Hand-over after the visit to a sheet metal job shop.

They run a 3 m press brake on two shifts, with two people holding every large sheet. They want a six-axis robot arm on a floor track, with its gripper. It takes a blank from the stack, holds it through the bends, turns it over between bends and stacks the part. Many shops like theirs would buy it: we plan 300 a year.

What they need:
- **Load:** 80 kg at the tool flange, gripper included. Sheets weigh up to 55 kg, in mild steel, stainless and aluminium, often oily.
- **Reach:** the wrist 2.2 m out from the arm's upright axis, with the sheet level at the die, 900 mm above the floor.
- **Track:** at least 2.6 m of travel, at 1 m/s or more.
- **Placing:** the blank within 2 mm. The press's own stops do the rest.
- **Floor:** a strip 5.5 m by 1.5 m for the track and all that rides low on it. The arm may swing beyond. The floor is concrete and may be drilled.
- **Mass:** no more than 3,000 kg in all, as their forklift unloads it.
- **Supplies:** 400 V three-phase and air at 6 bar. The control cabinet is a separate order.
- **Tools:** their other grippers have the ISO 9409-1-100-6-M8 pattern, and must fit.
- **Surroundings:** oil mist, and mill scale falling off the sheets.
- **Cost:** €40,000 to build, without the cabinet.

We are a mid-sized machine builder with our own turning, milling, grinding, gear cutting, sheet metal, welding and paint shops. Regular suppliers do forgings, die, sand and investment castings, extrusions, mouldings, rubber parts, heat treatment and circuit boards. Motors, gearing and bearings come from the usual trade houses.

The designer's answer:

## What the sheet asks of the arm

Two cases size the joints. Stretched out, the arm holds 80 kg far from its shoulder. Turning a sheet over, it holds the tool's axis level, with the sheet 520 mm from the wrist centre: 80 × 9.81 × 0.52 = 408 N m on J5, and on J4 when the tool points sideways. The gripper's share hangs nearer than that, which makes up for the wrist's own weight.

Stretched across the track, the payload alone tips the carriage with 80 × 9.81 × 3.0 = 2.4 kN m. With the arm's own weight I estimate 7 kN m.

## Keeping the elbow drive at the shoulder

A motor and reducer at the elbow is the plain layout. The forearm, wrist and payload load the elbow with about 1,800 N m, and in a serial arm J2 carries that on top of its own 2,900: 4,700 N m. A 63 kg drive at the elbow adds 63 × 9.81 × 0.875 = 540 more. The 185:1 reducer I can afford bears 3,100.

So the J3 drive stands on the turret and turns a 585 mm crank. An 875 mm rod leads to an equal lever on the elbow housing, a true parallelogram with the 875 mm upper arm. The forearm's moment then goes to J3 and never reaches J2.

The price is a limit: crank and upper arm must stay between 35° and 149° apart. At 149° the rod's lever is 585 × sin 149° = 301 mm, so J3's peak of 7,000 N m puts 23 kN into it. Its waist of about 2,090 mm² sees 11 MPa.

## Torque, axis by axis

| Axis | Needs | Motor × ratio, after losses |
|---|---|---|
| J1 | about 1,200 kg m² to swing | 15.9 × 142.4: 1,900 N m, peak 5,400 |
| J2 | 2,900 N m | 28.4 × 185, held to the reducer's 3,100 |
| J3 | 1,800 N m with the payload at the flange, 2,000 with the sheet held straight out | 15.9 × 185: 2,500 |
| J4 | 408 N m | 4.8 × 126.4: 490 |
| J5 | 408 N m | 3.2 × 180: 440 |
| J6 | sheet off centre | 3.2 × 81: 200 |

For J2, 255 kg of payload, elbow, forearm and wrist hang at 0.875 m: 2,190 N m. The upper arm adds about 450, and I allow 2,900 with the linkage. J1's peak gives 4.5 rad/s², so 110°/s takes 0.43 s. J6 holds a 55 kg sheet upright with its centre 0.37 m off the axis.

The cost aim decides the drive set. One type of 5 kW motor serves the track, J1 and J3, one type of 1 kW motor serves J5 and J6, and both shoulder reducers are alike but for their input gears. Only J2 needs a larger motor, as the 5 kW one would give 2,500 N m there.

## A wrist driven by belts

Nested shafts through the forearm would keep the wrist motors back at the elbow, but they would fill the hollow J4, where the cables run. I lay both motors across the forearm instead. At about 1.05 m out they cost J3 only 7.6 × 9.81 × 1.05 = 78 N m. One belt turns J5's hollow strain wave gear. The other turns a shaft through its bore, and a mitre pair leads on to J6. J6 therefore turns when J5 does, and the controller corrects it.

## Iron near the base, aluminium at the end

Base, turret, upper arm, crank, rod and elbow housing are ductile iron, sand-cast. At 300 a year, die-casting tools for such bodies would not pay, and welded boxes would need long jig work. Sand casting asks for 1 to 3° of draft, cores that rest in real openings, and 3 mm or more of stock on most machined faces.

The forearm, belt cover and wrist housing are A356. In iron the forearm would weigh some 40 kg more, and 40 × 9.81 × 0.875 = 340 N m would take J2 to 3,240, past its reducer.

The turret's far cheek carries the upper arm, so it is closed to a box. In the upper arm I expect about 80 MPa at the worst opening, an estimate still to be tested.

## Three metres of track

A ball screw loses on speed. For 2.6 m of travel and a 1.2 m carriage it is 3.8 m long. At 45 mm diameter it whirls at about 590 rpm, so even a 40 mm lead gives only 0.4 m/s. A rack has no such limit. With a module 3 pinion of 28 teeth and a 10:1 gearbox, 1.2 m/s needs 2,730 rpm. Bringing about 1,500 kg to that speed in 0.5 s takes 3.6 kN; the drive gives 3.4 kN steadily and 9 kN at peak.

Straight teeth are cheaper than helical ones. They leave 0.24 mm of play at the nominal distance, which the 2 mm target allows, and slots in the plate that carries the gearbox set it closer.

Two size 45 rails stand 860 mm apart. The 7 kN m puts 8.1 kN up or down on a row of three blocks.

The bed is welded from hollow sections, with pads milled after welding. A 50 mm slab, 4.4 m by 0.95 m, would weigh 1,640 kg against under 600 for beams, cross tubes and pads, and would take the machine past 3,000 kg.

## Holding three metals

Magnets would not hold stainless or aluminium. Twelve 80 mm suction cups at 60 kPa pull 12 × 302 N = 3.6 kN. They sit on aluminium bars and slotted beams. A two-circuit ejector makes the vacuum from the 6 bar supply.

## Cables that turn with the joints

The energy chain's loop is 356 mm high and cannot pass under the carriage, so it runs beside the track. That, with the 1.5 m strip, limits the rail spacing. Two sockets and an air coupling take the lines into the base. They rise loose through the hollow J1, where about a metre of cable takes 165° of twist either way. Those for the elbow and wrist go on through the upper arm and round the elbow, and the wrist's then pass through J4. A rotary feed-through at the flange passes air and signals, so J6 can make a full turn each way.

Lip seals and O-rings keep mist and scale out of the gearing, and the base's panels have gaskets. Sheet covers lie over the rails, but not over the rack.

## Building and servicing it

The bed is welded, milled and painted, then takes rails, rack, carriage and drive. J1's reducer joins turret and base as one pedestal. Upper arm and crank are held between the cheeks while both shoulder reducers go in from outside. Elbow, rod and forearm follow. The harness is led through once the forearm is on; then come wrist, covers and gripper.

Grease plugs reach the gear rooms of J1 to J4 and J6 from outside. A pin gauge in reamed holes sets each axis's zero.

## Check against the brief

- **Payload 80 kg:** not shown yet. J5 holds it still with 8% in hand, but J2's 7% rests on estimated weights. The castings have to be weighed and its 2,900 N m summed again; if that passes 3,100, the elbow housing must lose weight. With so little to spare, the motors' heating over a working cycle is to be tested.
- **Sheets of 55 kg:** met for weight, as a gripper of about 15 kg leaves 65 kg. Holding an oily sheet upright is missed, and its friction is to be tested: at 0.1, the handbook figure for oily metal, the cups hold 360 N against 540 and drop it, and even at 0.2 one circuit alone would. Turning a load calls for twice the grip, 2 × 540 / 0.1 = 10.8 kN, or three times the cup area. Twelve 150 mm cups would pull 12.7 kN, but in four rows they reach 350 mm to either side, and strike the track's rail pads when the arm dips low over them. Before release, a larger gripper that clears the track has to be worked out, within the 10 kg it has to spare, and with more area still if sheets hang off centre or the test finds less friction. The model doesn't have it yet, and until it does, no oily sheet may be turned over, or carried at a tilt of more than 15°, where the cups' 0.1 × (3,600 − 520) = 310 N is still twice the sheet's pull of 540 × sin 15° = 140 N. That is without motion: 2.5 m out, J1's full speed alone pulls a level sheet with 55 × 1.92² × 2.5 = 510 N. The controller therefore needs speed and acceleration limits for oily sheets, still to be worked out. Holding them through a 90° bend is missed too until the larger gripper is there, as the sheet then stands at 45° and pulls with 380 N against 320. The manual lets the arm run only behind a fence with interlocked gates, which cut the drives through the cabinet and keep people clear of a sheet that slips all the same.
- **Reach 2.2 m:** met, 2.47 m at die height with the sheet level.
- **Travel and speed:** met, 3.0 m and 1.2 m/s.
- **Placing within 2 mm:** to be tested.
- **Floor strip:** met, 4.77 m by 1.33 m, with the chain's bend at its far end.
- **Mass:** met by estimate, 2,300 to 2,550 kg; to be weighed.
- **Supplies:** met, with seven servo drives on 400 V three-phase, the ejector on air at 6 bar, and the low voltages from the cabinet.
- **Tool pattern:** met at the flange, with six M8 threads on a 100 mm circle, a 63 mm centring bore and an 8 mm pin hole. With the feed-through fitted, their other grippers need screws 80 mm longer.
- **Two shifts in mist and scale:** to be tested, above all the rack, which lies open between the covers, and the cables in J1, which are a wearing part.
- **Cost:** not costed, so the €40,000 is open until suppliers' prices and our shop hours are added up. Shared drives, sand castings, the straight rack and the welded bed serve it.
- **J1's end stop:** missed. The brief doesn't name it, but bent or not, the stop has to hold the arm in a fast overrun. That is ½ × 1,200 × 1.92² = 2.2 kJ, with the motor's push and the spin of its rotor and gears on top. Even if the 15 mm buffers gave 10 mm, 2.2 kJ would mean 220 kN on the pin. Before release, a pin, lug and buffers with far more travel have to be worked out, which may cost J1 a few degrees. The model doesn't have them yet.

Trade-offs I accept:
- The linkage takes 55 mm off the full stretch, and J2 and J3 reach their ends only together.
- J1's stop pin is 147 mm long with 85 mm free below its boss, so a new one means lifting the turret. That it bends in a fast overrun I don't accept; the stop has to change, as said above.

design.py (build123d, millimetres) builds the pieces and their assembly, and ends with product, the parts list, where each made piece names the folder of its shop programs. Its other words: bodies: what moves as one, the first standing still; joins: how the copies of a body hold; joints: a tree, each at 0 in the pose drawn; loops: pins that close a linkage; couples: gears, screws, belts and cables; order: each copy with the way it comes from, and how far; show: about six seconds of the product at work; stands: false if it is held, hung or bolted down; mounted: what a wall, door or bench holds; yearly: how many are made in a year; spec: the ratings, loads, sizes and flows of such a product; drives: what moves each axis; tools: tool points with their payload; harnesses: wires and cables with their ends, holds and runs, cut to length; tolerances: datums, sizes and fits that matter, by piece. Part 1 of 5:

FILE: design.py
"""Six-axis sheet-bending robot with a parallelogram elbow drive, on a floor track, with a suction gripper."""
import math
from bisect import bisect
from collections import namedtuple
from functools import cache
from itertools import accumulate

from build123d import *


WAYS = {"+X": (1, 0, 0), "-X": (-1, 0, 0), "+Y": (0, 1, 0), "-Y": (0, -1, 0), "+Z": (0, 0, 1), "-Z": (0, 0, -1)}
UP = (Align.CENTER, Align.CENTER, Align.MIN)
MIDDLE = [(0, 0)]
FLIP = Rot(180, 0, 0)


def facing(way, x=0, y=0, z=0):
    """A place on a face; its z axis points out of the metal."""
    return Plane((x, y, z), x_dir=(0, 1, 0) if "X" in way else (1, 0, 0), z_dir=WAYS[way]).location


def polar(radius, degrees):
    return radius * math.cos(math.radians(degrees)), radius * math.sin(math.radians(degrees))


def circle_of(count, d, start=0):
    return [polar(d / 2, start + k * 360 / count) for k in range(count)]


def row_of(count, pitch, middle=0):
    return [middle + (k - (count - 1) / 2) * pitch for k in range(count)]


def grid(xs, ys):
    return [(x, y) for x in xs for y in ys]


def corners(x, y):
    return grid((-x, x), (-y, y))


Bolts = namedtuple("Bolts", "m length grip points")
Servo = namedtuple("Servo", "flange spigot shaft_d shaft_l body_l cap_l bolts sockets plug_way", defaults=["+X"])
Reducer = namedtuple("Reducer", "output_d case length input_d bore case_bolts output_bolts")  # case: (start, (d, length), ...)
Gear = namedtuple("Gear", "module teeth width")

PITCH = {3: 0.5, 4: 0.7, 5: 0.8, 6: 1, 8: 1.25, 10: 1.5, 12: 1.75, 16: 2, 20: 2.5}
TAP_DRILL = {3: 2.5, 4: 3.3, 5: 4.2, 6: 5, 8: 6.8, 10: 8.5, 12: 10.2, 16: 14, 20: 17.5}
CLEARANCE = {3: 3.4, 4: 4.5, 5: 5.5, 6: 6.6, 8: 9, 10: 11, 12: 13.5, 16: 17.5, 20: 22}
CAP_HEAD = {3: (5.5, 2.5), 4: (7, 3), 5: (8.5, 4), 6: (10, 5), 8: (13, 6), 10: (16, 8), 12: (18, 10), 16: (24, 14), 20: (30, 17)}
KEY = {15: (5, 2), 19: (6, 2.5), 28: (8, 3), 35: (10, 3), 40: (12, 3)}  # DIN 6885: width, height above the shaft
O_RING_GROOVE, THIN_RING_GROOVE = (2.35, 4), (1.55, 2.7)  # depth and width for cords of 3 and 2: squeezed 22%
PLAY = 0.04  # comes off a spigot
PRESS = 0.03  # interference of a press fit
STOCK = 3  # on machined faces of castings
DRAFT, LOFT_DRAFT = 1.5, 1 / 20
FACE_STOCK, FACE_DRAFT = 5.8, 1.1  # on machined faces that cross the parting
THIN, SHEET, PANEL, PLATE = 1.9, 3.04, 4.76, 6.35
WASHER_T = 2.5  # ISO 7089 M12
GAUGE_D, GAUGE_DEPTH = 8, 8  # a reamed hole on each side of an axis: a pin gauge in both sets its zero
WRIST_GAUGE = (6, 6)  # depth and diameter

# ---- Track
TRACK_MIDDLE, TRACK_LENGTH, TRAVEL = 890, 4440, (-450, 2550)
SLEEPER_T, BEAM, BEAM_Y, CROSS_TUBE = 19.05, 120, 420, 100
SLEEPER_PITCH = 620
SLEEPERS = row_of(8, SLEEPER_PITCH, TRACK_MIDDLE)
LEVELLERS = grid([-30], (-515, 515))
PAD_W, PAD_T, PAD_Y, PAD_LAND = 140, 20, 405, 5  # the land between the milled seats is the shoulder for rail and rack
RAIL_Y, RAIL_W, RAIL_LENGTH, GUIDE_HEIGHT, BLOCK_W = 430, 45, 4345, 70, 86  # size 45 profile rail; its butt joint left out
BLOCK_THREAD = 17  # depth of the M12 holes in an HGH45CA block
RAIL_Z = SLEEPER_T + BEAM + PAD_T
BLOCKS = grid((-640, -250, 340), (-RAIL_Y, RAIL_Y))
CARRIAGE_X, CARRIAGE_W, CARRIAGE_T, RISER_T = (-760, 440), 950, 28, 37.1
CARRIAGE_LAND, PLATE_GRIND, DRIVE_PLATE_T = 3.25, 0.5, 15.88  # milled off over the guide blocks; ground off a joint face
TRACK_GAUGE_AT = (415, -360)
CARRIAGE_Z = RAIL_Z + GUIDE_HEIGHT + CARRIAGE_T
TRACK_PINION = Gear(3, 28, 33)  # straight teeth
RACK_PITCH, RACK_TEETH, RACK_BAR, RACK_Y = math.pi * TRACK_PINION.module, 342, 29.6, 331
RACK_LENGTH = RACK_TEETH * RACK_PITCH
DRIVE_X, DRIVE_Y = -540, RACK_Y - TRACK_PINION.module * TRACK_PINION.teeth / 2
DRIVE_INPUT = facing("-X", -85, 0, 225) * Rot(0, 0, 90)
RACK_X = DRIVE_X - 59.5 * RACK_PITCH
COVER_Y, COVER_INNER_Y, COVER_TOP, COVER_BOTTOM = 520, 400, 315, 150
POST, POST_Z, POST_HEIGHT, POSTS = 40, 50, 170, row_of(6, 820)
END_T = 9.53
STOP_BAR, STOP_H, STOP_INSET, TRACK_BUFFER_Z = (60, 100), 90, 110, 173  # buffer posts and strikers under the carriage
STRIKER_SINK = 13  # the strikers' screw heads are sunk, as they pass over the deck
TROUGH_Y, TROUGH_W, TROUGH_H, TROUGH_POST = -645, 230, 60, 80
TROUGH_Z = SLEEPER_T + TROUGH_POST
TROUGH_X, DUCT_X = (-1475, 285), (287, 2985)
CHAIN_W, CHAIN_H, CHAIN_R, CHAIN_PITCH = 180, 56, 150, 67
CHAIN_BEND_X, CHAIN_FIXED_X, CHAIN_MOVING_X = -1235, 275, -500
CHAIN_Z, CHAIN_CLAMP_X = TROUGH_Z + SHEET, (330, -476)
TRAY_X, TRAY_Z = (-430, 100), 336

BASE_Z = CARRIAGE_Z + RISER_T
SHOULDER_X, SHOULDER_Z = 370, 760
UPPER_ARM, CRANK_LENGTH, LEVER_ANGLE = 875, 585, 185
J4_OFFSET, FOREARM, WRIST_LENGTH = 220, 1300, 220
ARM_ANGLE, FOREARM_ANGLE = 37, -36
CRANK_ANGLE = FOREARM_ANGLE + LEVER_ANGLE
LEVER_PIN = polar(CRANK_LENGTH, LEVER_ANGLE)

# Base and turret, from the mounting face
BASE_HALF, BASE_FLAT, FOOT_T, BASE_H, NECK_D, NECK_Z = 310, 130, 28, 150, 416, 190
PANEL_AT, PANEL_Z, PANEL_SIZE, WINDOW_SIZE = 330, 82, (270, 128), (220, 90)
BASE_WALL, BASE_ROOF, NECK_WALL, GASKET_T = 14, 22, 24, 1.6
DOG_R, DOG_D, DOG_SEAT_H, DOG_DROP, STOP_ANGLE = 250, 44, 62, 85, 13  # J1's stop, 2 degrees past each end of its range
J1_DECK_Z, J1_OUTPUT_Z, TURRET_Z, TURRET_DECK_Z, J1_MOTOR_Z = 164, 184, 255, 353, 365
J1_GEAR, J1_PINION, J1_MOTOR_ANGLE = Gear(2.5, 96, 25), Gear(2.5, 24, 28), 146.25
J1_MOTOR_AT = polar(J1_GEAR.module * (J1_GEAR.teeth + J1_PINION.teeth) / 2, J1_MOTOR_ANGLE)
CHEEK_IN, CHEEK_OUT, CHEEK_R, CABLE_HOLE = 165, 235, 184, (-10, 412)
HUB_Y, HUB_FACE_Y, HUB_BACK_Y = 157, 162, 135
SHOULDER_FLANGE_T, SHOULDER_COVER_H = 15, 55
J2_COVER_H = 60
# Linkage and elbow
ROD_Y, ROD_HALF, EYE_R = -85, 32, 61
FORK_IN, FORK_SEAT, FORK_OUT, ELBOW_HALF, LEVER_HALF = 140, 180, 205, 137, 50
J4_RING_D, J4_MOTOR_X, J4_SEAT_X, J4_OUTPUT_X, FOREARM_X = 336, 70, 155, 199, 215
J4_GEAR, J4_PINION = Gear(2, 79, 20), Gear(2, 21, 21)
J4_MOTOR_Y = J4_GEAR.module * (J4_GEAR.teeth + J4_PINION.teeth) / 2
# Forearm and wrist
BELT_FACE_Y, WRIST_CHEEK_Y, WRIST_CHEEK_R, J5_OUTPUT_Y = -120, -84, 104, -50
J5_MOTOR_X, J6_MOTOR_X, J5_BELT_Y, J6_BELT_Y = 1095, 1000, -129.5, -153
BELT_PITCH, BELT_W, SMALL_PULLEY, J5_PULLEY = 5, 15, 32, 48  # HTD 5M
WRIST_R, WRIST_COVER_Y, NOSE_D, NOSE_X = 94, 52, 180, 205
MITRE, MITRE_BACK, J6_CARTRIDGE_X, J6_SEAT_X, J6_OUTPUT_X = Gear(2, 25, 11), 40, 106, 150, 192
CROSS_SPAN, J6_SPAN = 110, 72  # over each cartridge's bearings
# Gripper, from the tool flange down
SWIVEL_D, SWIVEL_RING_D, SWIVEL_HUB_D, SWIVEL_H = 184, 150, 120, 80  # the body under the wrist
SPOOL_H, GRIPPER_T, PROFILE, BAR_T = 98, 12.7, 40, 12
GRIPPER_BEAMS, GRIPPER_BARS, CUP_Y, CUP_D, STEM_DROP = (-60, 60), (200, 0, -200), (-200, -115, 115, 200), 80, 105

MAIN_SERVO = Servo(130, 110, 28, 63, 215, 50, Bolts(8, 25, 12, circle_of(4, 145, 45)), ((185, 26), (238, 15)))
J2_SERVO = Servo(180, 114.3, 35, 79, 205, 35, Bolts(12, 35, 18, circle_of(4, 200, 45)), ((165, 26), (210, 15)))
J4_SERVO = Servo(100, 95, 19, 45, 150, 35, Bolts(8, 25, 10, circle_of(4, 115, 45)), ((125, 21), (166, 15)))
WRIST_SERVO = Servo(80, 70, 19, 45, 130, 28, Bolts(5, 14, 8, circle_of(4, 90, 45)), ((95, 15), (120, 15)), "+Y")
J5_SERVO = WRIST_SERVO._replace(plug_way="-Y")
J1_REDUCER = Reducer(340, (10, (380, 25), (440, 36), (380 - PLAY, 30)), 101, 170, 138,
                     Bolts(12, 55, 36, circle_of(16, 412, 11.25)), Bolts(16, 45, 20, circle_of(12, 280, 15)))
SHOULDER_REDUCER = Reducer(245, (10, (284 - PLAY, 68), (325, 30), (260 - PLAY, 17)), 120, 50, 0,
                           Bolts(12, 65, 45, circle_of(16, 304, 11.25)), Bolts(12, 140, 120, circle_of(12, 200, 15)))
J4_REDUCER = Reducer(210, (9, (250, 13), (293, 22), (250 - PLAY, 28)), 72, 95, 71,
                     Bolts(12, 40, 22, circle_of(12, 272, 15)), Bolts(12, 40, 20 + WASHER_T, circle_of(12, 170)))
J5_REDUCER = Reducer(158, (23, (190 - PLAY, 33)), 55, 64, 48,
                     Bolts(6, 45, 33, circle_of(18, 176, 10)), Bolts(8, 30, 14, circle_of(12, 134, 15)))
J6_REDUCER = Reducer(94, (7, (113, 15), (133, 20), (113 - PLAY, 20)), 62, 26, 0,
                     Bolts(5, 30, 20, circle_of(16, 123, 11.25)), Bolts(8, 30, 17, circle_of(3, 80, 47) + circle_of(3, 80, 73)))

# ---- Screw patterns: size, length, clamped thickness, places
RAIL_HOLE_PITCH, RACK_HOLE_PITCH = 105, 157.5
RAIL_BOLTS = Bolts(12, 40, 21, grid(row_of(42, RAIL_HOLE_PITCH), [0]))
BLOCK_BOLTS = Bolts(12, 40, CARRIAGE_T, corners(30, 30))
RACK_BOLTS = Bolts(8, 45, RACK_BAR, grid(row_of(21, RACK_HOLE_PITCH, RACK_LENGTH / 2), [16]))
DECK_BOLTS = Bolts(6, 10, THIN, grid(row_of(4, SLEEPER_PITCH), (-240, 240)))
COVER_BOLTS = Bolts(5, 8, THIN, grid([0], (170, 200)))
STRIKER_BOLTS = Bolts(12, 100, STOP_H - STRIKER_SINK, corners(16, 34))
END_BOLTS = Bolts(8, 20, END_T, grid(row_of(3, 280), (45, 93)))
END_CAP_BOLTS = Bolts(6, 10, THIN, grid([0], (-55, 55)))
TROUGH_BOLTS = Bolts(6, 12, SHEET, grid([0], (-97, 97)))
CHAIN_BOLTS = Bolts(6, 16, 6, grid([0], (-60, 60)))
RISER_BOLTS = Bolts(16, 60, RISER_T, grid((-358, 358), row_of(4, 190)))
BASE_BOLTS = Bolts(20, 60, 26, corners(275, 210) + corners(210, 275))
BASE_DOWELS = [(-262, -262), (262, 262)]
GEARBOX_BOLTS = Bolts(10, 30, DRIVE_PLATE_T, circle_of(4, 165, 45))
DRIVE_PLATE_BOLTS = Bolts(12, 40, DRIVE_PLATE_T + WASHER_T, corners(98, 50))
GUARD_BOLTS = Bolts(6, 16, SHEET, grid(row_of(3, 120, -595), [178]))
TRAY_BOLTS = Bolts(8, 20, PANEL, grid(row_of(3, 90, -260), [-352]))
SHOE_BOLTS = Bolts(6, 16, SHEET, grid([-405], (TROUGH_Y - 60, TROUGH_Y + 60)))
LID_BOLTS = Bolts(6, 10, SHEET, grid(row_of(3, 1200, sum(DUCT_X) / 2), [0]))
PANEL_BOLTS = Bolts(6, 16, PANEL, corners(123, 52))
SOCKET_SPANS = (103, 83)  # heavy-duty housings, sizes 16 B and 10 B
SOCKET_BOLTS = [Bolts(4, 10, 5, corners(span / 2, 16)) for span in SOCKET_SPANS]
SOCKETS, AIR_INLET, EARTH_AT = [(-52, -12), (56, -12)], (-6, 30), (-85, 36)
BOARD_SIZE, BOARD_T, BOARD_X, STANDOFF_H = (116, 76), 1.6, -44, 10
BOARD_BOLTS = Bolts(3, 6, BOARD_T, corners(53, 33))
CELL_D, CELL_L, CELL_X = 26, 50, 62  # size C
CELL_BOLTS = Bolts(4, 35, CELL_D + PANEL, grid((-35, 35), [0]))
J1_GEAR_BOLTS = Bolts(6, 35, 22, circle_of(8, 154))
J1_SLEEVE_BOLTS = Bolts(6, 14, 6, circle_of(4, 120))
POST_BOLT, LONG_POST_BOLT = Bolts(10, 25, 12, MIDDLE), Bolts(10, 80, 67, MIDDLE)
PIN_BOLTS = Bolts(6, 20, 8, circle_of(4, 72, 45))
ROD_CAP_BOLTS = Bolts(5, 16, 6, circle_of(3, 86))
ELBOW_CAP_BOLTS = Bolts(5, 16, 7, circle_of(3, 58, 90))
J4_GEAR_BOLTS = Bolts(5, 25, 17, circle_of(6, 83))
J4_SLEEVE_BOLTS = Bolts(5, 16, 6, circle_of(4, 84, 45))
FOREARM_BOLTS = Bolts(10, 40, 20, circle_of(16, 304, 11.25))
MOTOR_PLATE_BOLTS = Bolts(6, 20, PLATE, corners(28, 71))
BELT_COVER_BOLTS = Bolts(5, 20, 10, grid([928], (-65, 65)) + grid([1172], (-89, 89)) + grid([1366], (-60, 60)))
PULLEY_BOLTS = Bolts(4, 25, 17, circle_of(6, 56))
CARTRIDGE_BOLTS = Bolts(5, 16, 6, circle_of(4, 68, 45))
WRIST_COVER_BOLTS = Bolts(5, 16, 6, circle_of(6, 170, 30))
SWIVEL_BOLTS = Bolts(5, 20, 10, circle_of(3, 162, 30))
TOOL_BOLTS = Bolts(8, 100, 88, circle_of(6, 100, 30))  # ISO 9409-1-100-6-M8
TOOL_DOWEL = [(50, 0)]
SPOOL_BOLTS = Bolts(10, 30, GRIPPER_T, corners(25, 60))
BEAM_BOLTS = Bolts(6, 25, GRIPPER_T, grid((-125, 125), GRIPPER_BEAMS))
BAR_BOLTS = Bolts(6, 20, BAR_T, grid([0], GRIPPER_BEAMS))
EJECTOR_X, EJECTOR_BOLTS = 118, Bolts(5, 50, 40, grid([0], (-22, 22)))
BLOCK_FIXING = Bolts(6, 16, 6, grid((-42, 42), [0]))

# ---- Frames of the links
BASE = Pos(0, 0, BASE_Z)
SHOULDER = BASE * Pos(SHOULDER_X, 0, SHOULDER_Z)
ARM = SHOULDER * Rot(0, -ARM_ANGLE, 0)
CRANK = SHOULDER * Rot(0, -CRANK_ANGLE, 0)
ROD = CRANK * Pos(CRANK_LENGTH, ROD_Y, 0) * Rot(0, CRANK_ANGLE - ARM_ANGLE, 0)
ELBOW = ARM * Pos(UPPER_ARM, 0, 0) * Rot(0, ARM_ANGLE - FOREARM_ANGLE, 0)
FORE = ELBOW * Pos(0, 0, J4_OFFSET)
WRIST = FORE * Pos(FOREARM, 0, 0) * Rot(0, 90 + FOREARM_ANGLE, 0)
TOOL = WRIST * Pos(WRIST_LENGTH, 0, 0) * Rot(0, -90, 0)


# ======== Machined features. Each piece lists its own; the programs are written from the same lists.

Cut = namedtuple("Cut", "kind places d depth above cored fit", defaults=(0, 0, False))


def spread(face, points, z=0):
    return [face * Pos(x, y, z) for x, y in points]


def drilled(face, points, d, depth, above=0):
    return Cut("drill", spread(face, points), d, depth, above)


def tapped(face, points, m, depth, above=0):
    return Cut("tap", spread(face, points), m, depth, above)


def reamed(face, points, d, depth):
    return Cut("ream", spread(face, points), d, depth)


def spot_faced(face, points, d, above):
    return Cut("spot", spread(face, points), d, 0, above)


def bored(face, d, depth, cored=0, above=0, fit=False):
    """A flat-bottomed bore; one that fits is held close and has a lead-in."""
    return Cut("bore", [face], d, depth, above, cored, fit)


def faced(face, size, above, cored=0):
    """Takes away all that stands above the face, within a diameter or a (length, width)."""
    return Cut("flat" if isinstance(size, tuple) else "bore", [face], size, 0, above, cored)


def back_faced(face, d, rim, thickness, width):
    """A groove from the rim down to a diameter; it faces the far side of a flange."""
    return Cut("groove", [face], d, thickness, width, rim)


def keyseat(face, length, width, depth):
    return Cut("slot", [face], (length, width), depth)


def tapped_for(face, bolts, through=0):
    return tapped(face, bolts.points, bolts.m, math.ceil((through or bolts.length - bolts.grip) + 2.2 * PITCH[bolts.m]))


def cleared_for(face, bolts, d=None):
    """Clearance holes, drilled from the face that the heads bear on."""
    return drilled(face, bolts.points, d or CLEARANCE[bolts.m], bolts.grip + 1)


def gauge_hole(face, depth=GAUGE_DEPTH, d=GAUGE_D):
    return reamed(face, MIDDLE, d, depth)


def grease_port(face, wall, above=3):
    """A spot-faced M10 for a screw plug, and the passage behind it."""
    passage = [tapped(face, MIDDLE, 10, 13), drilled(face, MIDDLE, 6, wall + 2)] if wall > 20 else [tapped(face, MIDDLE, 10, wall + 4)]
    return [spot_faced(face, MIDDLE, 18, above), *passage]


def post_hole(seat, bolts, above):
    """For the screw that holds a clamp post on the inside of a wall."""
    head = seat * Pos(0, 0, bolts.grip)
    return [spot_faced(head, MIDDLE, 20, above), cleared_for(head, bolts)]


def pilot_hole(cut):
    """Diameter and full depth of the drilled hole under a feature."""
    if cut.kind == "tap":
        return TAP_DRILL[cut.d], cut.depth + 2 * PITCH[cut.d]
    if cut.kind == "ream":
        return cut.d - (0.5 if cut.d > 13 else 0.2), cut.depth + 1
    return cut.d, cut.depth


def drill_point(d):
    return d / 2 / math.tan(math.radians(59))


LEAD_IN = 0.8


@cache
def cutter(cut):
    """The room that a feature takes, about its own place."""
    with BuildPart() as room:
        if cut.kind in ("flat", "slot"):
            with BuildSketch(Plane.XY.offset(-cut.depth)):
                if cut.kind == "flat":
                    RectangleRounded(*cut.d, 8)
                else:
                    SlotOverall(*cut.d)
            extrude(amount=cut.depth + cut.above)
        elif cut.kind == "groove":
            revolve(half_section(Turned(*(steps(-cut.depth - cut.above, (d, cut.above)) for d in (cut.cored, cut.d)))), Axis.Z)
        else:
            side = [(cut.d, cut.above), (cut.d, -cut.depth)]
            if cut.fit:
                side[:1] = [(cut.d + 2 * LEAD_IN, 0), (cut.d, -LEAD_IN)]
            tip = cut.depth
            if cut.kind in ("drill", "tap", "ream"):
                d, depth = pilot_hole(cut)
                side += [(d, -cut.depth), (d, -depth)] if d != cut.d else []
                tip = depth + drill_point(d)
            revolve(half_section([(0, cut.above), *side, (0, -tip)]), Axis.Z)
    return room.part.solid()


def machine(cuts):
    """Cuts the features out of the part that is being built."""
    batches = [[cut] for cut in cuts if cut.kind in ("flat", "bore", "groove")]
    batches += [[cut for cut in cuts if cut.kind in kinds] for kinds in (("spot", "slot"), ("drill", "tap", "ream"))]
    for batch in filter(None, batches):
        add([cutter(cut._replace(places=None)).moved(place) for cut in batch for place in cut.places], mode=Mode.SUBTRACT)


def thread(d, z0, z1, male=False, pitch=None, place=Pos()):
    return {"male": male, "d": d, "pitch": pitch or PITCH[d], "from": point(place, 0, 0, z0), "to": point(place, 0, 0, z1)}


def threads_of(cuts):
    return [thread(c.d, 0, -c.depth, place=p) for c in cuts if c.kind == "tap" for p in c.places]


def point(frame, x=0, y=0, z=0):
    return [round(v, 4) for v in (frame * Pos(x, y, z)).position]


def direction(frame, x=0, y=0, z=1):
    return [round(v, 7) for v in ((frame * Pos(x, y, z)).position - frame.position).normalized()]


# ======== Sketches

Turned = namedtuple("Turned", "outside inside")


def steps(z, *lands):
    """The corners (diameter, z) of a stepped shaft or bore: each land is (d, length), or (d, length, end d) for a cone."""
    line = []
    for d, length, *end in lands:
        line += [p for p in ((d, z), (end[0] if end else d, z + length)) if p not in line[-1:]]
        z += length
    return line


def turned(outside, inside=None, edge=0.5):
    """A turned section, its square outer corners chamfered."""
    inside = inside or [(0, outside[0][1]), (0, outside[-1][1])]
    loop = outside + inside[::-1]
    sides = [], []
    for k, (d, z) in enumerate(loop):
        before, after = (Vector((loop[i][0] - d) / 2, loop[i][1] - z) for i in (k - 1, (k + 1) % len(loop)))
        square = d and abs(before.dot(after)) < 1e-9 and after.cross(before).Z > 0 and min(before.length, after.length) > 2 * edge
        ends = [v.normalized() * edge for v in (before, after)] if square and edge else [Vector()]
        sides[k >= len(outside)].extend((d + 2 * v.X, z + v.Y) for v in ends)
    return Turned(sides[0], sides[1][::-1])


def half_section(shape):
    """What is revolved about Z: a Turned, or corners (diameter, z)."""
    loop = shape.outside + shape.inside[::-1] if isinstance(shape, Turned) else shape
    with BuildSketch(Plane.XZ) as half:
        with BuildLine():
            Polyline([(d / 2, z) for d, z in loop], close=True)
        make_face()
    return half.sketch


def outline(*circles):
    """A band drawn anticlockwise round circles (x, y, r); a negative radius is a hollow."""
    tangents = []
    for (x0, y0, r0), (x1, y1, r1) in zip(circles, circles[1:] + circles[:1]):
        normal = math.atan2(y1 - y0, x1 - x0) - math.acos((r0 - r1) / math.hypot(x1 - x0, y1 - y0))
        tangents.append(math.degrees(normal))
    with BuildSketch() as shape:
        with BuildLine():
            for k, (x, y, r) in enumerate(circles):
                arrive, leave = tangents[k - 1], tangents[k]
                sweep_angle = (leave - arrive) % 360 - (360 if r < 0 else 0)
                ThreePointArc(*(Vector(x, y) + polar(r, arrive + sweep_angle * f) for f in (0, 0.5, 1)))
                x1, y1, r1 = circles[(k + 1) % len(circles)]
                Line(Vector(x, y) + polar(r, leave), Vector(x1, y1) + polar(r1, leave))
        make_face()
    return shape.sketch


def rounded_polygon(points, radius):
    with BuildSketch() as shape:
        with BuildLine():
            Polyline(points, close=True)
        make_face()
        fillet(shape.vertices(), radius)
    return shape.sketch


def rounded_box(x0, x1, y0, y1, radius):
    return rounded_polygon([(x0, y0), (x1, y0), (x1, y1), (x0, y1)], radius)


def disc(x, y, radius):
    with BuildSketch() as shape:
        with Locations((x, y)):
            Circle(radius)
    return shape.sketch


BACKLASH = 0.12


def tooth_gap(gear):
    """The gap on +X between involute spur teeth of 20 degrees."""
    pitch_r = gear.module * gear.teeth / 2
    base_r, root_r, tip_r = pitch_r * math.cos(math.radians(20)), pitch_r - 1.25 * gear.module, pitch_r + gear.module

    def half_tooth(r):
        unwound = [math.tan(a) - a for a in (math.radians(20), math.acos(min(base_r / r, 1)))]
        return math.degrees((math.pi * gear.module / 2 - BACKLASH) / 2 / pitch_r + unwound[0] - unwound[1])

    foot_r, step = max(base_r, root_r + 0.35 * gear.module), 360 / gear.teeth
    flank = [(r, half_tooth(r)) for r in (foot_r, pitch_r, tip_r + 0.2)]
    fillet_angle = math.degrees(0.3 * gear.module / root_r)
    root = [(root_r, flank[0][1] + fillet_angle), (root_r + 0.1 * gear.module, flank[0][1] + 0.4 * fillet_angle), flank[0]]
    with BuildSketch() as gap:
        with BuildLine():
            for side in (-1, 1):
                ThreePointArc(*(polar(r, side * (step / 2 - a)) for r, a in root))
                ThreePointArc(*(polar(r, side * (step / 2 - a)) for r, a in flank))
            for r, a in (root[0], flank[2]):
                Line(polar(r, step / 2 - a), polar(r, a - step / 2))
        make_face()
    return gap.sketch


def keyway(bore, z0, z1):
    """Cuts a hub's keyway, on +X."""
    width, height = KEY[bore]
    with Locations((0, 0, z0)):
        Box(bore / 2 + height + 0.3, width, z1 - z0, align=(Align.MIN, Align.CENTER, Align.MIN), mode=Mode.SUBTRACT)


Folded = namedtuple("Folded", "t radius line x0 x1")  # line: the corners (y, z) of the sheet's middle


def folded_section(sheet):
    with BuildSketch(Plane.YZ.offset(sheet.x0)) as strip:
        with BuildLine():
            FilletPolyline(sheet.line, radius=sheet.radius + sheet.t / 2)
        trace(line_width=sheet.t)
    return strip.sketch


Tube = namedtuple("Tube", "w h wall length")


def tube_section(tube):
    """A cold-formed hollow section, EN 10219."""
    with BuildSketch() as ring:
        RectangleRounded(tube.w, tube.h, 2 * tube.wall)
        RectangleRounded(tube.w - 2 * tube.wall, tube.h - 2 * tube.wall, tube.wall, mode=Mode.SUBTRACT)
    return ring.sketch


# ======== Cast bodies

def slab(shape, plane, height, edge=0, both=False, draft=DRAFT):
    """An outline drawn from the parting plane, with draft and rounded far edges."""
    with BuildPart() as block:
        extrude(shape, amount=height, dir=(0, 0, 1), taper=draft)
        if edge:
            fillet(block.edges().group_by(Axis.Z)[-1], edge)
        if both:
            mirror(about=Plane.XY)
    return block.part.solid().moved(plane.location)


def round_body(place, line):
    """A solid of revolution through corners (diameter, z)."""
    with BuildPart() as solid:
        revolve(half_section([(0, line[0][1]), *line, (0, line[-1][1])]), Axis.Z)
    return solid.part.solid().moved(place)


def loft_section(x, y0, y1, z0, z1, n, slope, rake, half_only):
    """The outline across X; n is 2 for an ellipse and 6 or more for a rounded box. Both halves lean in from z = 0 by slope."""
    y, half, edges, spans = (y0 + y1) / 2, (y1 - y0) / 2, [], 20 if half_only else 12
    turns = [k * math.pi / 400 for k in range(401)]
    rise = [math.sin(t) ** (2 / n) if 0 < k < 400 else 0 for k, t in enumerate(turns)]
    across = [math.copysign(abs(math.cos(t)) ** (2 / n), math.cos(t)) if k != 200 else 0 for k, t in enumerate(turns)]
    for high in (z1, z0):
        lean = min(slope * abs(high), 0.6 * half)
        fine = [Vector(x + rake * high * r, y + (half - lean * r) * a, high * r) for a, r in zip(across, rise)]
        run = [0, *accumulate((b - a).length for a, b in zip(fine, fine[1:]))]
        spots = [(bisect(run, s) - 1, s) for s in (run[-1] * k / spans for k in range(1, spans))]
        points = [fine[0], *(fine[i] + (fine[i + 1] - fine[i]) * ((s - run[i]) / (run[i + 1] - run[i])) for i, s in spots), fine[-1]]
        ways = [Vector(rake * way * high, -lean, way * high).normalized() * (run[-1] / spans) for way in (1, -1)]
        edges.append(Edge.make_spline(points, ways, parameters=list(range(spans + 1)), scale=False))
    return Wire([edges[0], Edge.make_line((x, y0, 0), (x, y1, 0))] if half_only else edges)


def barrel(row, depth, axis):
    """Rows that close an end as a barrel about "y" or "z"."""
    x, y0, y1, z0, z1, n = row
    rows = []
    for f in (0.12, 0.2, 0.3, 0.4, 0.5, 0.6, 0.7, 0.8, 0.87, 0.93, 0.97, 0.99, 1):
        fy, fz = (1, f) if axis == "y" else (f, 1 - (1 - f) ** 4 * 1.3)
        rows.append((x + depth * (1 - math.sqrt(1 - f * f)), y0 * fy, y1 * fy, z0 * fz, z1 * fz, n))
    return rows


def evenly(rows, count):
    """Rows at even steps, on curves through the given ones that never overshoot them."""
    gaps = [math.hypot(b[0] - a[0], max(abs(v - u) for u, v in zip(a[1:5], b[1:5]))) for a, b in zip(rows, rows[1:])]
    rates = [[(v - u) / h for u, v in zip(a, b)] for a, b, h in zip(rows, rows[1:], gaps)]
    slopes = [rates[0], *([2 * p * q / (p + q) if p * q > 0 else 0 for p, q in zip(a, b)] for a, b in zip(rates, rates[1:])), rates[-1]]
    laid = []
    for i in range(count):
        s, k = i * sum(gaps) / (count - 1), 0
        while k < len(gaps) - 1 and s > gaps[k]:
            s, k = s - gaps[k], k + 1
        t, h = s / gaps[k], gaps[k]
        laid.append([(1 + 2 * t) * (1 - t) ** 2 * a + t * (1 - t) ** 2 * h * p + t * t * (3 - 2 * t) * b + t * t * (t - 1) * h * q
                     for a, b, p, q in zip(rows[k], rows[k + 1], slopes[k], slopes[k + 1])])
    return laid


def sculpted(rows, start=None, end=None, half_only=False, plane=Plane.XY):
    """A smooth body along X through rows (x, y0, y1, z0, z1, n); start and end are (radius, axis) of a barrel."""
    first = barrel(rows[0], *start) if start else rows[:1]
    last = barrel(rows[-1], -end[0], end[1])[::-1] if end else rows[-1:]
    rows = evenly(first + rows[1:-1] + last, min(3 * len(rows) + 6 * bool(end), 36))
    wires = []
    for k, row in enumerate(rows):
        a, b = rows[max(k - 1, 0)], rows[min(k + 1, len(rows) - 1)]
        steep = min(math.hypot(1, max(abs(b[1] - a[1]), abs(b[2] - a[2])) / (b[0] - a[0])), 4)
        rake = LOFT_DRAFT * (1 - 2 * k / (len(rows) - 1)) if half_only else 0
        wires.append(plane * loft_section(*row, LOFT_DRAFT * steep, rake, half_only))
    return Solid.make_loft(wires)


def side_plane(y):
    """The side view's plane at y; it looks toward -Y."""
    return Plane.XZ.offset(-y)


def both_sides(x, y, z):
    """Like places on the far and the near side."""
    return [facing("+Y", x, y, z), facing("-Y", x, -y, z)]


def post_pad(seat):
    """A flat on the inside of a wall, for a clamp post."""
    return round_body(seat, steps(0, (30, 14, 58)))


# ======== Base

PANEL_FACES = [facing("-Y", 0, -PANEL_AT, PANEL_Z), facing("-X", -PANEL_AT, 0, PANEL_Z) * Rot(0, 0, 180)]
J1_BUFFER_T, J1_BUFFER_Z, LUG_TOP = 15, 200, 230
J1_BUFFER_FACES = [Rot(0, 0, side * STOP_ANGLE) * Pos(-side * (DOG_D / 2 + J1_BUFFER_T), -DOG_R, J1_BUFFER_Z) * Rot(0, side * (90 - DRAFT), 0) for side in (-1, 1)]
BASE_CLAMP_AT = (195, -130)


def octagon(half, flat, radius):
    return rounded_polygon([(half, -flat), (half, flat), (flat, half), (-flat, half),
                            (-half, flat), (-half, -flat), (-flat, -half), (flat, -half)], radius)


def stop_lug():
    """A wedge whose flanks stand square to the dog's path."""
    foot = BASE_H - 5
    flank = [tuple(point(J1_BUFFER_FACES[1], J1_BUFFER_Z - foot, along)[:2]) for along in (-56, 27)]
    return slab(rounded_polygon([*flank, *[(-x, y) for x, y in flank[::-1]]], 7), Plane.XY.offset(foot), LUG_TOP - foot, 3)


@cache
def base_outside():
    bottom = Plane.XY.offset(-STOCK)
    with BuildPart() as base:
        add(slab(octagon(BASE_HALF - 3, BASE_FLAT, 25), bottom, BASE_H + STOCK, 10))
        add(slab(rounded_box(-BASE_HALF, BASE_HALF, -BASE_HALF, BASE_HALF, 70), bottom, FOOT_T + STOCK, 4))
        add(slab(disc(0, 0, NECK_D / 2), Plane.XY.offset(BASE_H), NECK_Z + STOCK - BASE_H))
        fillet([e for e in base.edges().filter_by(GeomType.CIRCLE) if abs(e.radius - NECK_D / 2) < 0.01], 8)
        boss = slab(rounded_box(-146, 146, -PANEL_AT - 6, -270, 10), bottom, BASE_H + 6, 5)
        add([boss, boss.rotate(Axis.Z, -90)])
        add(stop_lug())
    return base.part


def base_room():
    return octagon(BASE_HALF - 3 - BASE_WALL, BASE_FLAT - 6, 20)


@cache
def base_core():
    with BuildPart() as core:
        add(slab(base_room(), Plane.XY.offset(-STOCK), BASE_H - BASE_ROOF + STOCK, 8))
        add(slab(disc(0, 0, NECK_D / 2 - NECK_WALL), Plane.XY.offset(100), J1_DECK_Z - STOCK - 100, 8))
        add(round_body(Pos(), steps(100, (96, NECK_Z - 70, 90))))
        for face in PANEL_FACES:
            with BuildSketch(Plane(face).offset(20)):
                RectangleRounded(*WINDOW_SIZE, 12)
            extrude(amount=-90)
    return core.part


BASE_CUTS = [
    faced(facing("-Z", -12, -12), (680, 680), STOCK),
    faced(facing("-Z", z=J1_DECK_Z), 320, STOCK, cored=90),
    reamed(facing("-Z") * Rot(0, 0, 90), BASE_DOWELS, 16, FOOT_T + 2),
    bored(facing("-Z", z=J1_DECK_Z), 100, 3, cored=88, fit=True),
    tapped_for(facing("-Z", z=J1_DECK_Z), J1_SLEEVE_BOLTS),
    tapped(facing("-Z", *BASE_CLAMP_AT, BASE_H - BASE_ROOF), MIDDLE, 10, 13),
    faced(facing("+Z", z=NECK_Z), NECK_D + 6, STOCK, cored=88),
    bored(facing("+Z", z=NECK_Z), J1_REDUCER.output_d, NECK_Z - J1_OUTPUT_Z, cored=88, fit=True),
    bored(facing("+Z", z=J1_OUTPUT_Z), 150, O_RING_GROOVE[0], cored=88),
    bored(facing("+Z", z=J1_OUTPUT_Z - O_RING_GROOVE[0]), 100, 18, cored=88, fit=True),
    cleared_for(facing("+Z", z=J1_OUTPUT_Z), J1_REDUCER.output_bolts),
    spot_faced(facing("+Z", z=BASE_BOLTS.grip), BASE_BOLTS.points, 38, 4),
    *[faced(face, (310, 176), 8) for face in PANEL_FACES],
    *[tapped_for(face, PANEL_BOLTS) for face in PANEL_FACES],
]
BASE_JIG_CUTS = [cleared_for(facing("+Z", z=BASE_BOLTS.grip), BASE_BOLTS), *[tapped(face, MIDDLE, 8, 12) for face in J1_BUFFER_FACES],
                 gauge_hole(facing("+X", NECK_D / 2, 0, J1_DECK_Z + 8))]


def make_base():
    with BuildPart() as base:
        add(base_outside())
        add(base_core(), mode=Mode.SUBTRACT)
        machine(BASE_CUTS + BASE_JIG_CUTS)
    return base.part


# ======== Turret

UPRIGHT = Plane((0, 0, 0), x_dir=(0, 0, 1), z_dir=(0, 1, 0))
TURRET_ROWS = [(240, -234, 234, -231, 231, 2), (325, -234, 234, -231, 231, 2), (420, -225, 305, -231, 231, 2.1), (540, -200, 338, -231, 231, 2.2)]
TURRET_ROOM = [(TURRET_DECK_Z, -200, 226, -217, 217, 2), (420, -200, 280, -211, 211, 2.1), (560, -190, 312, -198, 198, 2.1)]
CHEEK = [(SHOULDER_X, SHOULDER_Z, CHEEK_R), (-135, 480, -28), (-198, 425, 53), (-120, 372, 30), (85, 382, 40), (345, 385, -188)]
CHEEK_POCKET = [(-125, 366), (100, 366), (150, 485), (255, 595), (208, 680), (194, 800), (-125, 418)]
J1_MOTOR_FACE = facing("+Z", *J1_MOTOR_AT, J1_MOTOR_Z)
CHEEK_FACES = both_sides(SHOULDER_X, CHEEK_OUT, SHOULDER_Z)
J1_GREASE = [facing("+Z", -120, -95, TURRET_DECK_Z - 1), facing("+Y", 0, 229, TURRET_Z + 40)]  # inlet, and outlet at the gear room's floor
DOG_FACE, DOG_BOSS_R = facing("-Z", DOG_R, 0, TURRET_Z), 39
DOG_SCREW = facing("+X", DOG_R + DOG_BOSS_R, 0, TURRET_Z + DOG_SEAT_H - 20)
CHEEK_WALL, CHEEK_BOX_Z, SHOULDER_GAUGE_R, ARM_GAUGE_ANGLE = 16, 455, 195, 36
TURRET_CLAMPS, LIFTING_PAD_Y = [(50, 470), (205, 575)], CHEEK_OUT + 18
CHEEK_CLAMPS = both_sides(85, LIFTING_PAD_Y, 415)
TURRET_POSTS = [facing("+Y", x, CHEEK_IN, z) for x, z in TURRET_CLAMPS]
J3_BUFFER_FACE = facing("+Y", -175, -CHEEK_IN, 425)


def cheeks():
    cheek = slab(outline(*CHEEK), side_plane(-CHEEK_IN), CHEEK_OUT + STOCK - CHEEK_IN, 14)
    return [cheek, cheek.mirror(Plane.XZ)]


def dog_boss():
    with BuildPart() as boss:
        extrude(Plane.XY.offset(TURRET_Z - 20) * outline((DOG_R, 0, DOG_BOSS_R), (150, 0, 75)), amount=120)
        side = rounded_box(195, 320, TURRET_Z - FACE_STOCK + 1, TURRET_Z + DOG_SEAT_H + 14, 4)
        add(slab(side, Plane.XZ, 80, both=True), mode=Mode.INTERSECT)
    return boss.part


@cache
def turret_outside():
    with BuildPart() as turret:
        add(sculpted(TURRET_ROWS, plane=UPRIGHT))
        side = rounded_polygon([(-270, TURRET_Z - FACE_STOCK), (380, TURRET_Z - FACE_STOCK), (380, 522), (20, 522), (-95, 362), (-270, 362)], 15)
        add(slab(side, Plane.XZ, 240, both=True, draft=FACE_DRAFT), mode=Mode.INTERSECT)
        lifting_pad = slab(rounded_box(35, 115, 375, 545, 12), side_plane(-CHEEK_OUT + 10), 28, 5)
        add(cheeks())
        add(dog_boss())
        add([lifting_pad, lifting_pad.mirror(Plane.XZ)])
    return turret.part


@cache
def turret_core():
    with BuildPart() as core:
        add(sculpted(TURRET_ROOM, plane=UPRIGHT))
        Box(800, 2 * CHEEK_IN + 1, 1200, mode=Mode.INTERSECT)
        pocket = slab(rounded_polygon(CHEEK_POCKET, 14), side_plane(-CHEEK_IN + 10), 68, 8)
        add([pocket, pocket.mirror(Plane.XZ)])
        # The far cheek carries the whole arm: an inner wall closes it to a box, tied through under the clamp posts
        inner_wall = outline(*CHEEK) & rounded_box(-200, 300, CHEEK_BOX_Z, 850, 10)
        extrude(side_plane(CHEEK_IN) * inner_wall, amount=CHEEK_WALL, dir=(0, 1, 0), mode=Mode.SUBTRACT)
        add([round_body(seat, steps(5, (36, 60))) for seat in TURRET_POSTS], mode=Mode.SUBTRACT)
        add(slab(disc(*CABLE_HOLE, 36), Plane.XZ, 275, both=True))
        extrude(Plane.YZ.offset(150) * rounded_box(-105, 105, 362, 428, 26), amount=200, dir=(1, 0, 0))
        add(round_body(Pos(), steps(TURRET_Z - 60, (374, 139), (374, 5, 364), (106, 40))))
    return core.part


@cache
def j1_motor_pad():
    with BuildPart() as pad:
        with BuildSketch(Plane.XY.offset(TURRET_DECK_Z - 10)):
            with Locations(J1_MOTOR_AT):
                RectangleRounded(134, 128, 12)
            Circle(229, mode=Mode.INTERSECT)
        extrude(amount=J1_MOTOR_Z + STOCK - TURRET_DECK_Z + 10)
    return pad.part


TURRET_CUTS = [
    faced(facing("-Z", z=TURRET_Z), 476, 6, cored=370),
    bored(facing("-Z", z=TURRET_Z), 380, 32, cored=370, fit=True),
    tapped_for(facing("-Z", z=TURRET_Z), J1_REDUCER.case_bolts),
    faced(J1_MOTOR_FACE, (140, 131), STOCK),
    bored(J1_MOTOR_FACE, MAIN_SERVO.spigot, 8, fit=True),
    bored(J1_MOTOR_FACE * Pos(0, 0, -8), 72, 22),
    tapped_for(J1_MOTOR_FACE, MAIN_SERVO.bolts),
    bored(facing("+Z", z=TURRET_DECK_Z), 120, 10, cored=102, above=1),
    faced(DOG_FACE, 2 * DOG_BOSS_R + 46, 6),
    bored(DOG_FACE, DOG_D, DOG_SEAT_H, fit=True),
    *[faced(face, 332, STOCK, cored=270) for face in CHEEK_FACES],
    *[bored(face, 284, CHEEK_OUT - CHEEK_IN + 1, cored=273, fit=True) for face in CHEEK_FACES],
    *[tapped_for(face, SHOULDER_REDUCER.case_bolts) for face in CHEEK_FACES],
    *grease_port(J1_GREASE[0], 15), *grease_port(J1_GREASE[1], 43),
    *post_hole(TURRET_POSTS[0], LONG_POST_BOLT, 22), *post_hole(TURRET_POSTS[1], LONG_POST_BOLT, 7),
    *[tapped(face, MIDDLE, 10, 19) for face in CHEEK_CLAMPS],
    spot_faced(J3_BUFFER_FACE * FLIP * Pos(0, 0, 24), MIDDLE, 20, CHEEK_OUT + STOCK - CHEEK_IN - 24),
    tapped(J3_BUFFER_FACE * FLIP * Pos(0, 0, 24), MIDDLE, 16, 29),
    *[gauge_hole(face, CHEEK_OUT + STOCK - CHEEK_IN + 1) for face in both_sides(SHOULDER_X - SHOULDER_GAUGE_R, CHEEK_OUT + STOCK, SHOULDER_Z)],
]
TURRET_JIG_CUTS = [tapped(DOG_SCREW, MIDDLE, 10, 21), gauge_hole(facing("-Y", 0, -231, TURRET_Z + 30))]


def shoulder_core():
    return slab(disc(SHOULDER_X, SHOULDER_Z, 143), Plane.XZ, 280, both=True)


def make_turret():
    with BuildPart() as turret:
        add(turret_outside())
        add(turret_core(), mode=Mode.SUBTRACT)
        add(shoulder_core(), mode=Mode.SUBTRACT)
        add(j1_motor_pad())
        machine(TURRET_CUTS + TURRET_JIG_CUTS)
    return turret.part


# ======== Upper arm

ARM_ROWS = [(-165, -100, 100, -165, 165, 7), (70, -100, 100, -180, 160, 7), (125, -100, 100, -198, 168, 7), (190, -100, 100, -206, 208, 7),
            (270, -100, 100, -206, 192, 7), (400, -104, 104, -194, 140, 7), (500, -138, 138, -170, 100, 7), (600, -184, 184, -134, 76, 8),
            (700, -204, 204, -108, 76, 9), (790, -FORK_OUT, FORK_OUT, -92, 82, 10), (UPPER_ARM + 84, -FORK_OUT, FORK_OUT, -84, 84, 10)]
ARM_ROOM = [(-147, -86, 80, -147, 147, 7), (70, -86, 80, -160, 141, 7), (132, -87, 81, -180, 149, 7), (198, -88, 84, -191, 190, 7),
            (270, -89, 87, -194, 179, 7), (400, -94, 94, -184, 129, 7), (500, -128, 128, -160, 90, 7), (600, -174, 174, -124, 67, 8),
            (700, -194, 194, -99, 67, 9), (790, -195, 195, -82, 72, 10)]
CROTCH_X, BULKHEAD_X = 655, 545
ARM_POSTS = [facing("+Y", 240, 84, -8), facing("+Y", 700, 190, 10)]
CRANK_BUFFER_FACE = Pos(426, -30, 141)  # the crank meets this buffer as the elbow folds, the lever as it stretches


@cache
def upper_arm_outside():
    with BuildPart() as arm:
        add(round_body(facing("+Y"), steps(60, (290, 112))))
        add(slab(rounded_box(-200, 200, 0, HUB_FACE_Y + 6, 10), Plane.XY, 160, both=True), mode=Mode.INTERSECT)
        add(sculpted(ARM_ROWS, start=(165, "y"), end=(84, "y")))
        add(round_body(CRANK_BUFFER_FACE, steps(-30, (70, 30, 56))))
        add(slab(rounded_box(CROTCH_X, 1100, -FORK_IN, FORK_IN, 45), Plane.XY, 130, both=True, draft=-DRAFT), mode=Mode.SUBTRACT)
    return arm.part


@cache
def upper_arm_openings():
    """The side windows, the round holes in the fork, and the cable slot in the back of the hub."""
    with BuildPart() as openings:
        with BuildSketch(Plane.XZ):
            with Locations((343, -31)):
                RectangleRounded(105, 56, 14)
        extrude(amount=135, both=True)
        with BuildSketch(Plane.XZ):
            with Locations((622, -12)):
                Circle(28)
        extrude(amount=230, both=True)
        extrude(Rot(0, 15, 0) * rounded_box(-200, 8, -25, 45, 32), amount=195, both=True)
    return openings.part


@cache
def upper_arm_core():
    with BuildPart() as core:
        add(sculpted(ARM_ROOM, start=(147, "y")))
        with BuildSketch(Plane.YZ.offset(BULKHEAD_X)):
            Rectangle(500, 500)
            with Locations((20, -15)):
                RectangleRounded(170, 100, 40, mode=Mode.SUBTRACT)
        extrude(amount=9, mode=Mode.SUBTRACT)
        add(round_body(facing("+Y"), steps(40, (250, HUB_BACK_Y - 48), (250, 8, 234))))
        add([post_pad(seat) for seat in ARM_POSTS], mode=Mode.SUBTRACT)
        add(round_body(CRANK_BUFFER_FACE, steps(-30, (56, 30, 76))), mode=Mode.SUBTRACT)
        add(upper_arm_openings())
        for face in both_sides(UPPER_ARM, FORK_SEAT + STOCK, 0):
            add(round_body(face, steps(-75, (72, 75), (136, 3, 140), (140, 45))))
    return core.part


UPPER_ARM_CUTS = [
    faced(facing("+Y", y=HUB_FACE_Y), 296, 7, cored=220),
    bored(facing("+Y", y=HUB_FACE_Y), 222, HUB_FACE_Y - HUB_Y, above=7),
    bored(facing("+Y", y=HUB_FACE_Y), SHOULDER_REDUCER.output_d, HUB_FACE_Y - HUB_Y, cored=220, fit=True),
    tapped_for(facing("+Y", y=HUB_Y), SHOULDER_REDUCER.output_bolts, through=HUB_Y - HUB_BACK_Y),
    *[faced(face, 130, STOCK, cored=68) for face in both_sides(UPPER_ARM, FORK_SEAT, 0)],
    *[bored(face, 80, FORK_SEAT - FORK_IN + 1, cored=70, fit=True) for face in both_sides(UPPER_ARM, FORK_SEAT, 0)],
    *[cut for seat in ARM_POSTS for cut in post_hole(seat, POST_BOLT, 5)],
]
UPPER_ARM_JIG_CUTS = [tapped(CRANK_BUFFER_FACE, MIDDLE, 16, 35), gauge_hole(Rot(0, -ARM_GAUGE_ANGLE, 0) * facing("+Y", SHOULDER_GAUGE_R, 94), 10)]


def make_upper_arm():
    with BuildPart() as arm:
        add(upper_arm_outside())
        add(upper_arm_core(), mode=Mode.SUBTRACT)
        machine(UPPER_ARM_CUTS + UPPER_ARM_JIG_CUTS)
    return arm.part


# ======== Crank and link rod

CRANK_BACK_Y, CRANK_FORK_Y, CRANK_PIN_Y = ROD_Y - ROD_HALF - 4, -10, -152


@cache
def crank_outside():
    with BuildPart() as crank:
        side = outline((0, 0, 140), (260, -260, -200), (CRANK_LENGTH, 0, 72), (260, 260, -200))
        extrude(Plane.XZ * side, amount=180, dir=(0, -1, 0))
        plan = rounded_polygon([(-180, -HUB_FACE_Y), (700, -HUB_FACE_Y), (700, CRANK_FORK_Y), (440, CRANK_FORK_Y),
                                (335, CRANK_BACK_Y - 3), (180, CRANK_BACK_Y - 3), (120, -130), (-180, -130)], 12)
        add(slab(plan, Plane.XY, 150, both=True, draft=FACE_DRAFT), mode=Mode.INTERSECT)
    return crank.part


@cache
def crank_core():
    """The fork's slot, open toward the rod."""
    with BuildPart() as core:
        slot = rounded_polygon([(330, -120), (700, -120), (700, 120), (505, 120), (505, 30), (330, -50)], 20)
        extrude(side_plane(CRANK_BACK_Y) * slot, amount=2 * (ROD_Y - CRANK_BACK_Y), dir=(0, 1, 0))
    return core.part


CRANK_PIN_FACE = facing("-Y", CRANK_LENGTH, CRANK_PIN_Y)
CRANK_CUTS = [
    faced(facing("-Y", y=-HUB_FACE_Y), 40, STOCK),
    bored(facing("-Y", y=-HUB_FACE_Y), SHOULDER_REDUCER.output_d, HUB_FACE_Y - HUB_Y, fit=True),
    tapped_for(facing("-Y", y=-HUB_Y), SHOULDER_REDUCER.output_bolts, through=27),
    faced(CRANK_PIN_FACE, 94, 11),
    gauge_hole(facing("-Y", SHOULDER_GAUGE_R, -HUB_FACE_Y)),
    bored(CRANK_PIN_FACE, 50, CRANK_BACK_Y - CRANK_PIN_Y + 1, fit=True),
    tapped_for(CRANK_PIN_FACE, PIN_BOLTS),
    faced(facing("+Y", CRANK_LENGTH, CRANK_FORK_Y - 3), 70, 4),
    bored(facing("+Y", CRANK_LENGTH, CRANK_FORK_Y - 3), 50, 37, fit=True),
]


def make_crank():
    with BuildPart() as crank:
        add(crank_outside())
        add(crank_core(), mode=Mode.SUBTRACT)
        machine(CRANK_CUTS)
    return crank.part


@cache
def link_rod_outside():
    with BuildPart() as rod:
        waist = [(UPPER_ARM / 2, side * 3026, -3000) for side in (-1, 1)]
        add(slab(outline((0, 0, 48), waist[0], (UPPER_ARM, 0, 44), waist[1]), Plane.XZ, 21, 9, both=True))
        add([slab(disc(x, 0, EYE_R), Plane.XZ, ROD_HALF + STOCK, 8, both=True) for x in (0, UPPER_ARM)])
        fillet(rod.edges(Select.NEW), 5)
    return rod.part

@cache
def link_rod_core():
    with BuildPart() as core:
        add([slab(disc(x, 0, 30), Plane.XZ, 60, both=True) for x in (0, UPPER_ARM)])
    return core.part


ROD_FACES = both_sides(0, ROD_HALF, 0) + both_sides(UPPER_ARM, ROD_HALF, 0)
LINK_ROD_CUTS = [
    *[faced(face, 2 * EYE_R + 4, STOCK, cored=54) for face in ROD_FACES],
    *[bored(face, 68 - PRESS, 27, cored=54, fit=True) for face in ROD_FACES],  # bearing 32008 and its seal
    tapped_for(ROD_FACES[3], ROD_CAP_BOLTS),
]


def make_link_rod():
    with BuildPart() as rod:
        add(link_rod_outside())
        add(link_rod_core(), mode=Mode.SUBTRACT)
        machine(LINK_ROD_CUTS)
    return rod.part


# ======== Elbow housing

LEVER = [(*LEVER_PIN, 62), (-150, -100, -80), (0, 5, 50), (-20, 45, 48), (-215, 80, 58), (-560, 430, -408)]
LEVER_ROOM = [(-470, -32, 44), (-150, -100, -92), (-84, -4, 14), (0, 0, -70), (-45, 72, 14), (-215, 78, 48), (-560, 430, -420)]
ARCH_CENTRE, ARCH_R, ARCH_DEPTH, ARCH_HALF = (90, 10), 335, 56, 30
LEVER_PIN_FACE = facing("+Y", LEVER_PIN[0], LEVER_HALF - STOCK, LEVER_PIN[1])
PIN_PAD_H = 5  # cast on over the pin's face, and milled off
LEVER_BLOCK_FACE = facing("-Y", -415, -LEVER_HALF + 2, -28) * Rot(0, 0, 8)
LEVER_HOLES = [(-415, -28), (-250, 42)]
ELBOW_CLAMP_AT, CONDUIT_CLAMP_AT = (-150, 70), (-105, 200)
J4_SEAT = facing("+X", J4_SEAT_X, 0, J4_OFFSET)
J4_MOTOR_FACE = facing("-X", J4_MOTOR_X, J4_MOTOR_Y, J4_OFFSET)
J4_GREASE = both_sides(112, J4_RING_D / 2 - 1.5, J4_OFFSET)  # inlet and outlet of the gear room
J4_BOSS_R = 177  # the boss on top of the ring, for J4's gauge hole
CONDUIT_SEAT = facing("-X", J4_MOTOR_X + 5, *CONDUIT_CLAMP_AT) * Rot(0, -FACE_DRAFT, 0)


@cache
def elbow_housing_outside():
    with BuildPart() as elbow:
        add(round_body(facing("+X", z=J4_OFFSET), steps(60, (300, 40, J4_RING_D), (J4_RING_D, 70))))
        add(slab(rounded_box(J4_MOTOR_X + 3, J4_SEAT_X + FACE_STOCK, 20, 420, 10), Plane.XZ, 175, both=True, draft=FACE_DRAFT), mode=Mode.INTERSECT)
        add(slab(rounded_box(J4_MOTOR_X - 6, 120, J4_OFFSET - 57, J4_OFFSET + 57, 8), Plane.XZ, 153).mirror(Plane.XZ))
        add(slab(outline((0, 0, 60), (122, 88, 30), (100, 122, 20), (48, 92, -28)), Plane.XZ, 112, 12, both=True))
        add(slab(rounded_box(106, 146, J4_OFFSET + 156, J4_OFFSET + J4_BOSS_R, 5), Plane.XZ, 20, 3, both=True))
        add(slab(disc(0, 0, 70), Plane.XZ, ELBOW_HALF + STOCK, 6, both=True))
        add(slab(outline(*LEVER), Plane.XZ, LEVER_HALF, 16, both=True))
        add(slab(disc(*LEVER_PIN, 44), Plane.XZ, LEVER_HALF + PIN_PAD_H).mirror(Plane.XZ))
        with BuildSketch(Pos(ARCH_CENTRE[0], 0, ARCH_CENTRE[1]) * Rot(0, -88, 0) * Pos(ARCH_R, 0, 0)) as arch:
            wide, narrow = ARCH_DEPTH / 2, ARCH_DEPTH / 2 - 2
            Polygon((wide, 0), (narrow, ARCH_HALF), (-narrow, ARCH_HALF), (-wide, 0), (-narrow, -ARCH_HALF), (narrow, -ARCH_HALF))
            fillet([v for v in arch.vertices() if abs(v.Y) > 1], 12)
        revolve(axis=Axis((ARCH_CENTRE[0], 0, ARCH_CENTRE[1]), (0, -1, 0)), revolution_arc=80)
    return elbow.part


@cache
def elbow_housing_core():
    with BuildPart() as core:
        add(slab(outline(*LEVER_ROOM), Plane.XZ, LEVER_HALF - 10, 10, both=True))
        add([slab(disc(x, z, 24), Plane.XZ, 85).mirror(Plane.XZ) for x, z in LEVER_HOLES])
        add(slab(disc(*LEVER_HOLES[0], 24), Plane.XZ, 85))
        add(round_body(facing("+Y"), steps(-175, (86, 80, 90), (90, 10, 108), (108, 170), (108, 10, 90), (90, 80, 86))))
        add(round_body(facing("+X", z=J4_OFFSET), steps(40, (72, 56), (108, -9, 118), (290, 14, 306), (306, 21), (243, 78))))
        add(slab(outline((0, 0, 45), (72, 38, 17)), Plane.XZ, 84, 8, both=True))
        add(slab(disc(*LEVER_PIN, 22.5), Plane.XZ, 80, both=True))
    return core.part


ELBOW_HOUSING_CUTS = [
    *[faced(face, 142, STOCK, cored=84) for face in both_sides(0, ELBOW_HALF, 0)],
    *[bored(face, 100 - PRESS, 33, cored=84, fit=True) for face in both_sides(0, ELBOW_HALF, 0)],  # bearing 32013 and its seal
    faced(LEVER_PIN_FACE, 94, STOCK + PIN_PAD_H),
    bored(LEVER_PIN_FACE, 51, 26, cored=40),
    bored(facing("-Y", LEVER_PIN[0], -LEVER_HALF, LEVER_PIN[1]), 50, 72, cored=40, fit=True),
    tapped_for(LEVER_PIN_FACE, PIN_BOLTS),
    faced(LEVER_BLOCK_FACE, (110, 68), STOCK),
    tapped_for(LEVER_BLOCK_FACE, BLOCK_FIXING),
    tapped(facing("+Y", ELBOW_CLAMP_AT[0], LEVER_HALF, ELBOW_CLAMP_AT[1]), MIDDLE, 10, 15),
    faced(J4_SEAT, J4_RING_D + 8, 6, cored=240),
    bored(J4_SEAT, 250, 34, cored=241, fit=True),
    bored(J4_SEAT * Pos(0, 0, -59), 85, 10, cored=68, above=1),
    tapped_for(J4_SEAT, J4_REDUCER.case_bolts),
    faced(J4_MOTOR_FACE * Pos(4, 0, 0), (116, 126), 7),
    bored(J4_MOTOR_FACE, J4_SERVO.spigot, 6, fit=True),
    bored(J4_MOTOR_FACE * Pos(0, 0, -6), 60, 51),
    tapped_for(J4_MOTOR_FACE, J4_SERVO.bolts, through=28),
    *[cut for face in J4_GREASE for cut in grease_port(face, 14)],
]
ELBOW_HOUSING_JIG_CUTS = [tapped(CONDUIT_SEAT, MIDDLE, 10, 15), gauge_hole(facing("+Z", 130, 0, J4_OFFSET + J4_BOSS_R))]


def make_elbow_housing():
    with BuildPart() as elbow:
        add(elbow_housing_outside())
        add(elbow_housing_core(), mode=Mode.SUBTRACT)
        machine(ELBOW_HOUSING_CUTS + ELBOW_HOUSING_JIG_CUTS)
    return elbow.part


# ======== Forearm, belt cover and wrist housing

FOREARM_ROWS = [(200, -168, 168, -168, 168, 2), (245, -167, 167, -167, 167, 2), (340, -124, 124, -124, 124, 2), (450, -96, 96, -96, 96, 2.2),
                (600, -88, 88, -88, 88, 2.5), (830, -86, 86, -88, 88, 2.8), (950, -100, 78, -98, 98, 3.3), (1170, -108, 62, -107, 107, 3.5)]
FOREARM_ROOM = [(170, -131, 131, -131, 131, 2), (280, -131, 131, -131, 131, 2), (340, -114, 114, -114, 114, 2), (450, -87, 87, -87, 87, 2.2),
                (600, -80, 80, -80, 80, 2.5), (830, -78, 78, -80, 80, 2.8), (950, -90, 70, -90, 90, 3.3), (1162, -96, 54, -99, 99, 3.5)]
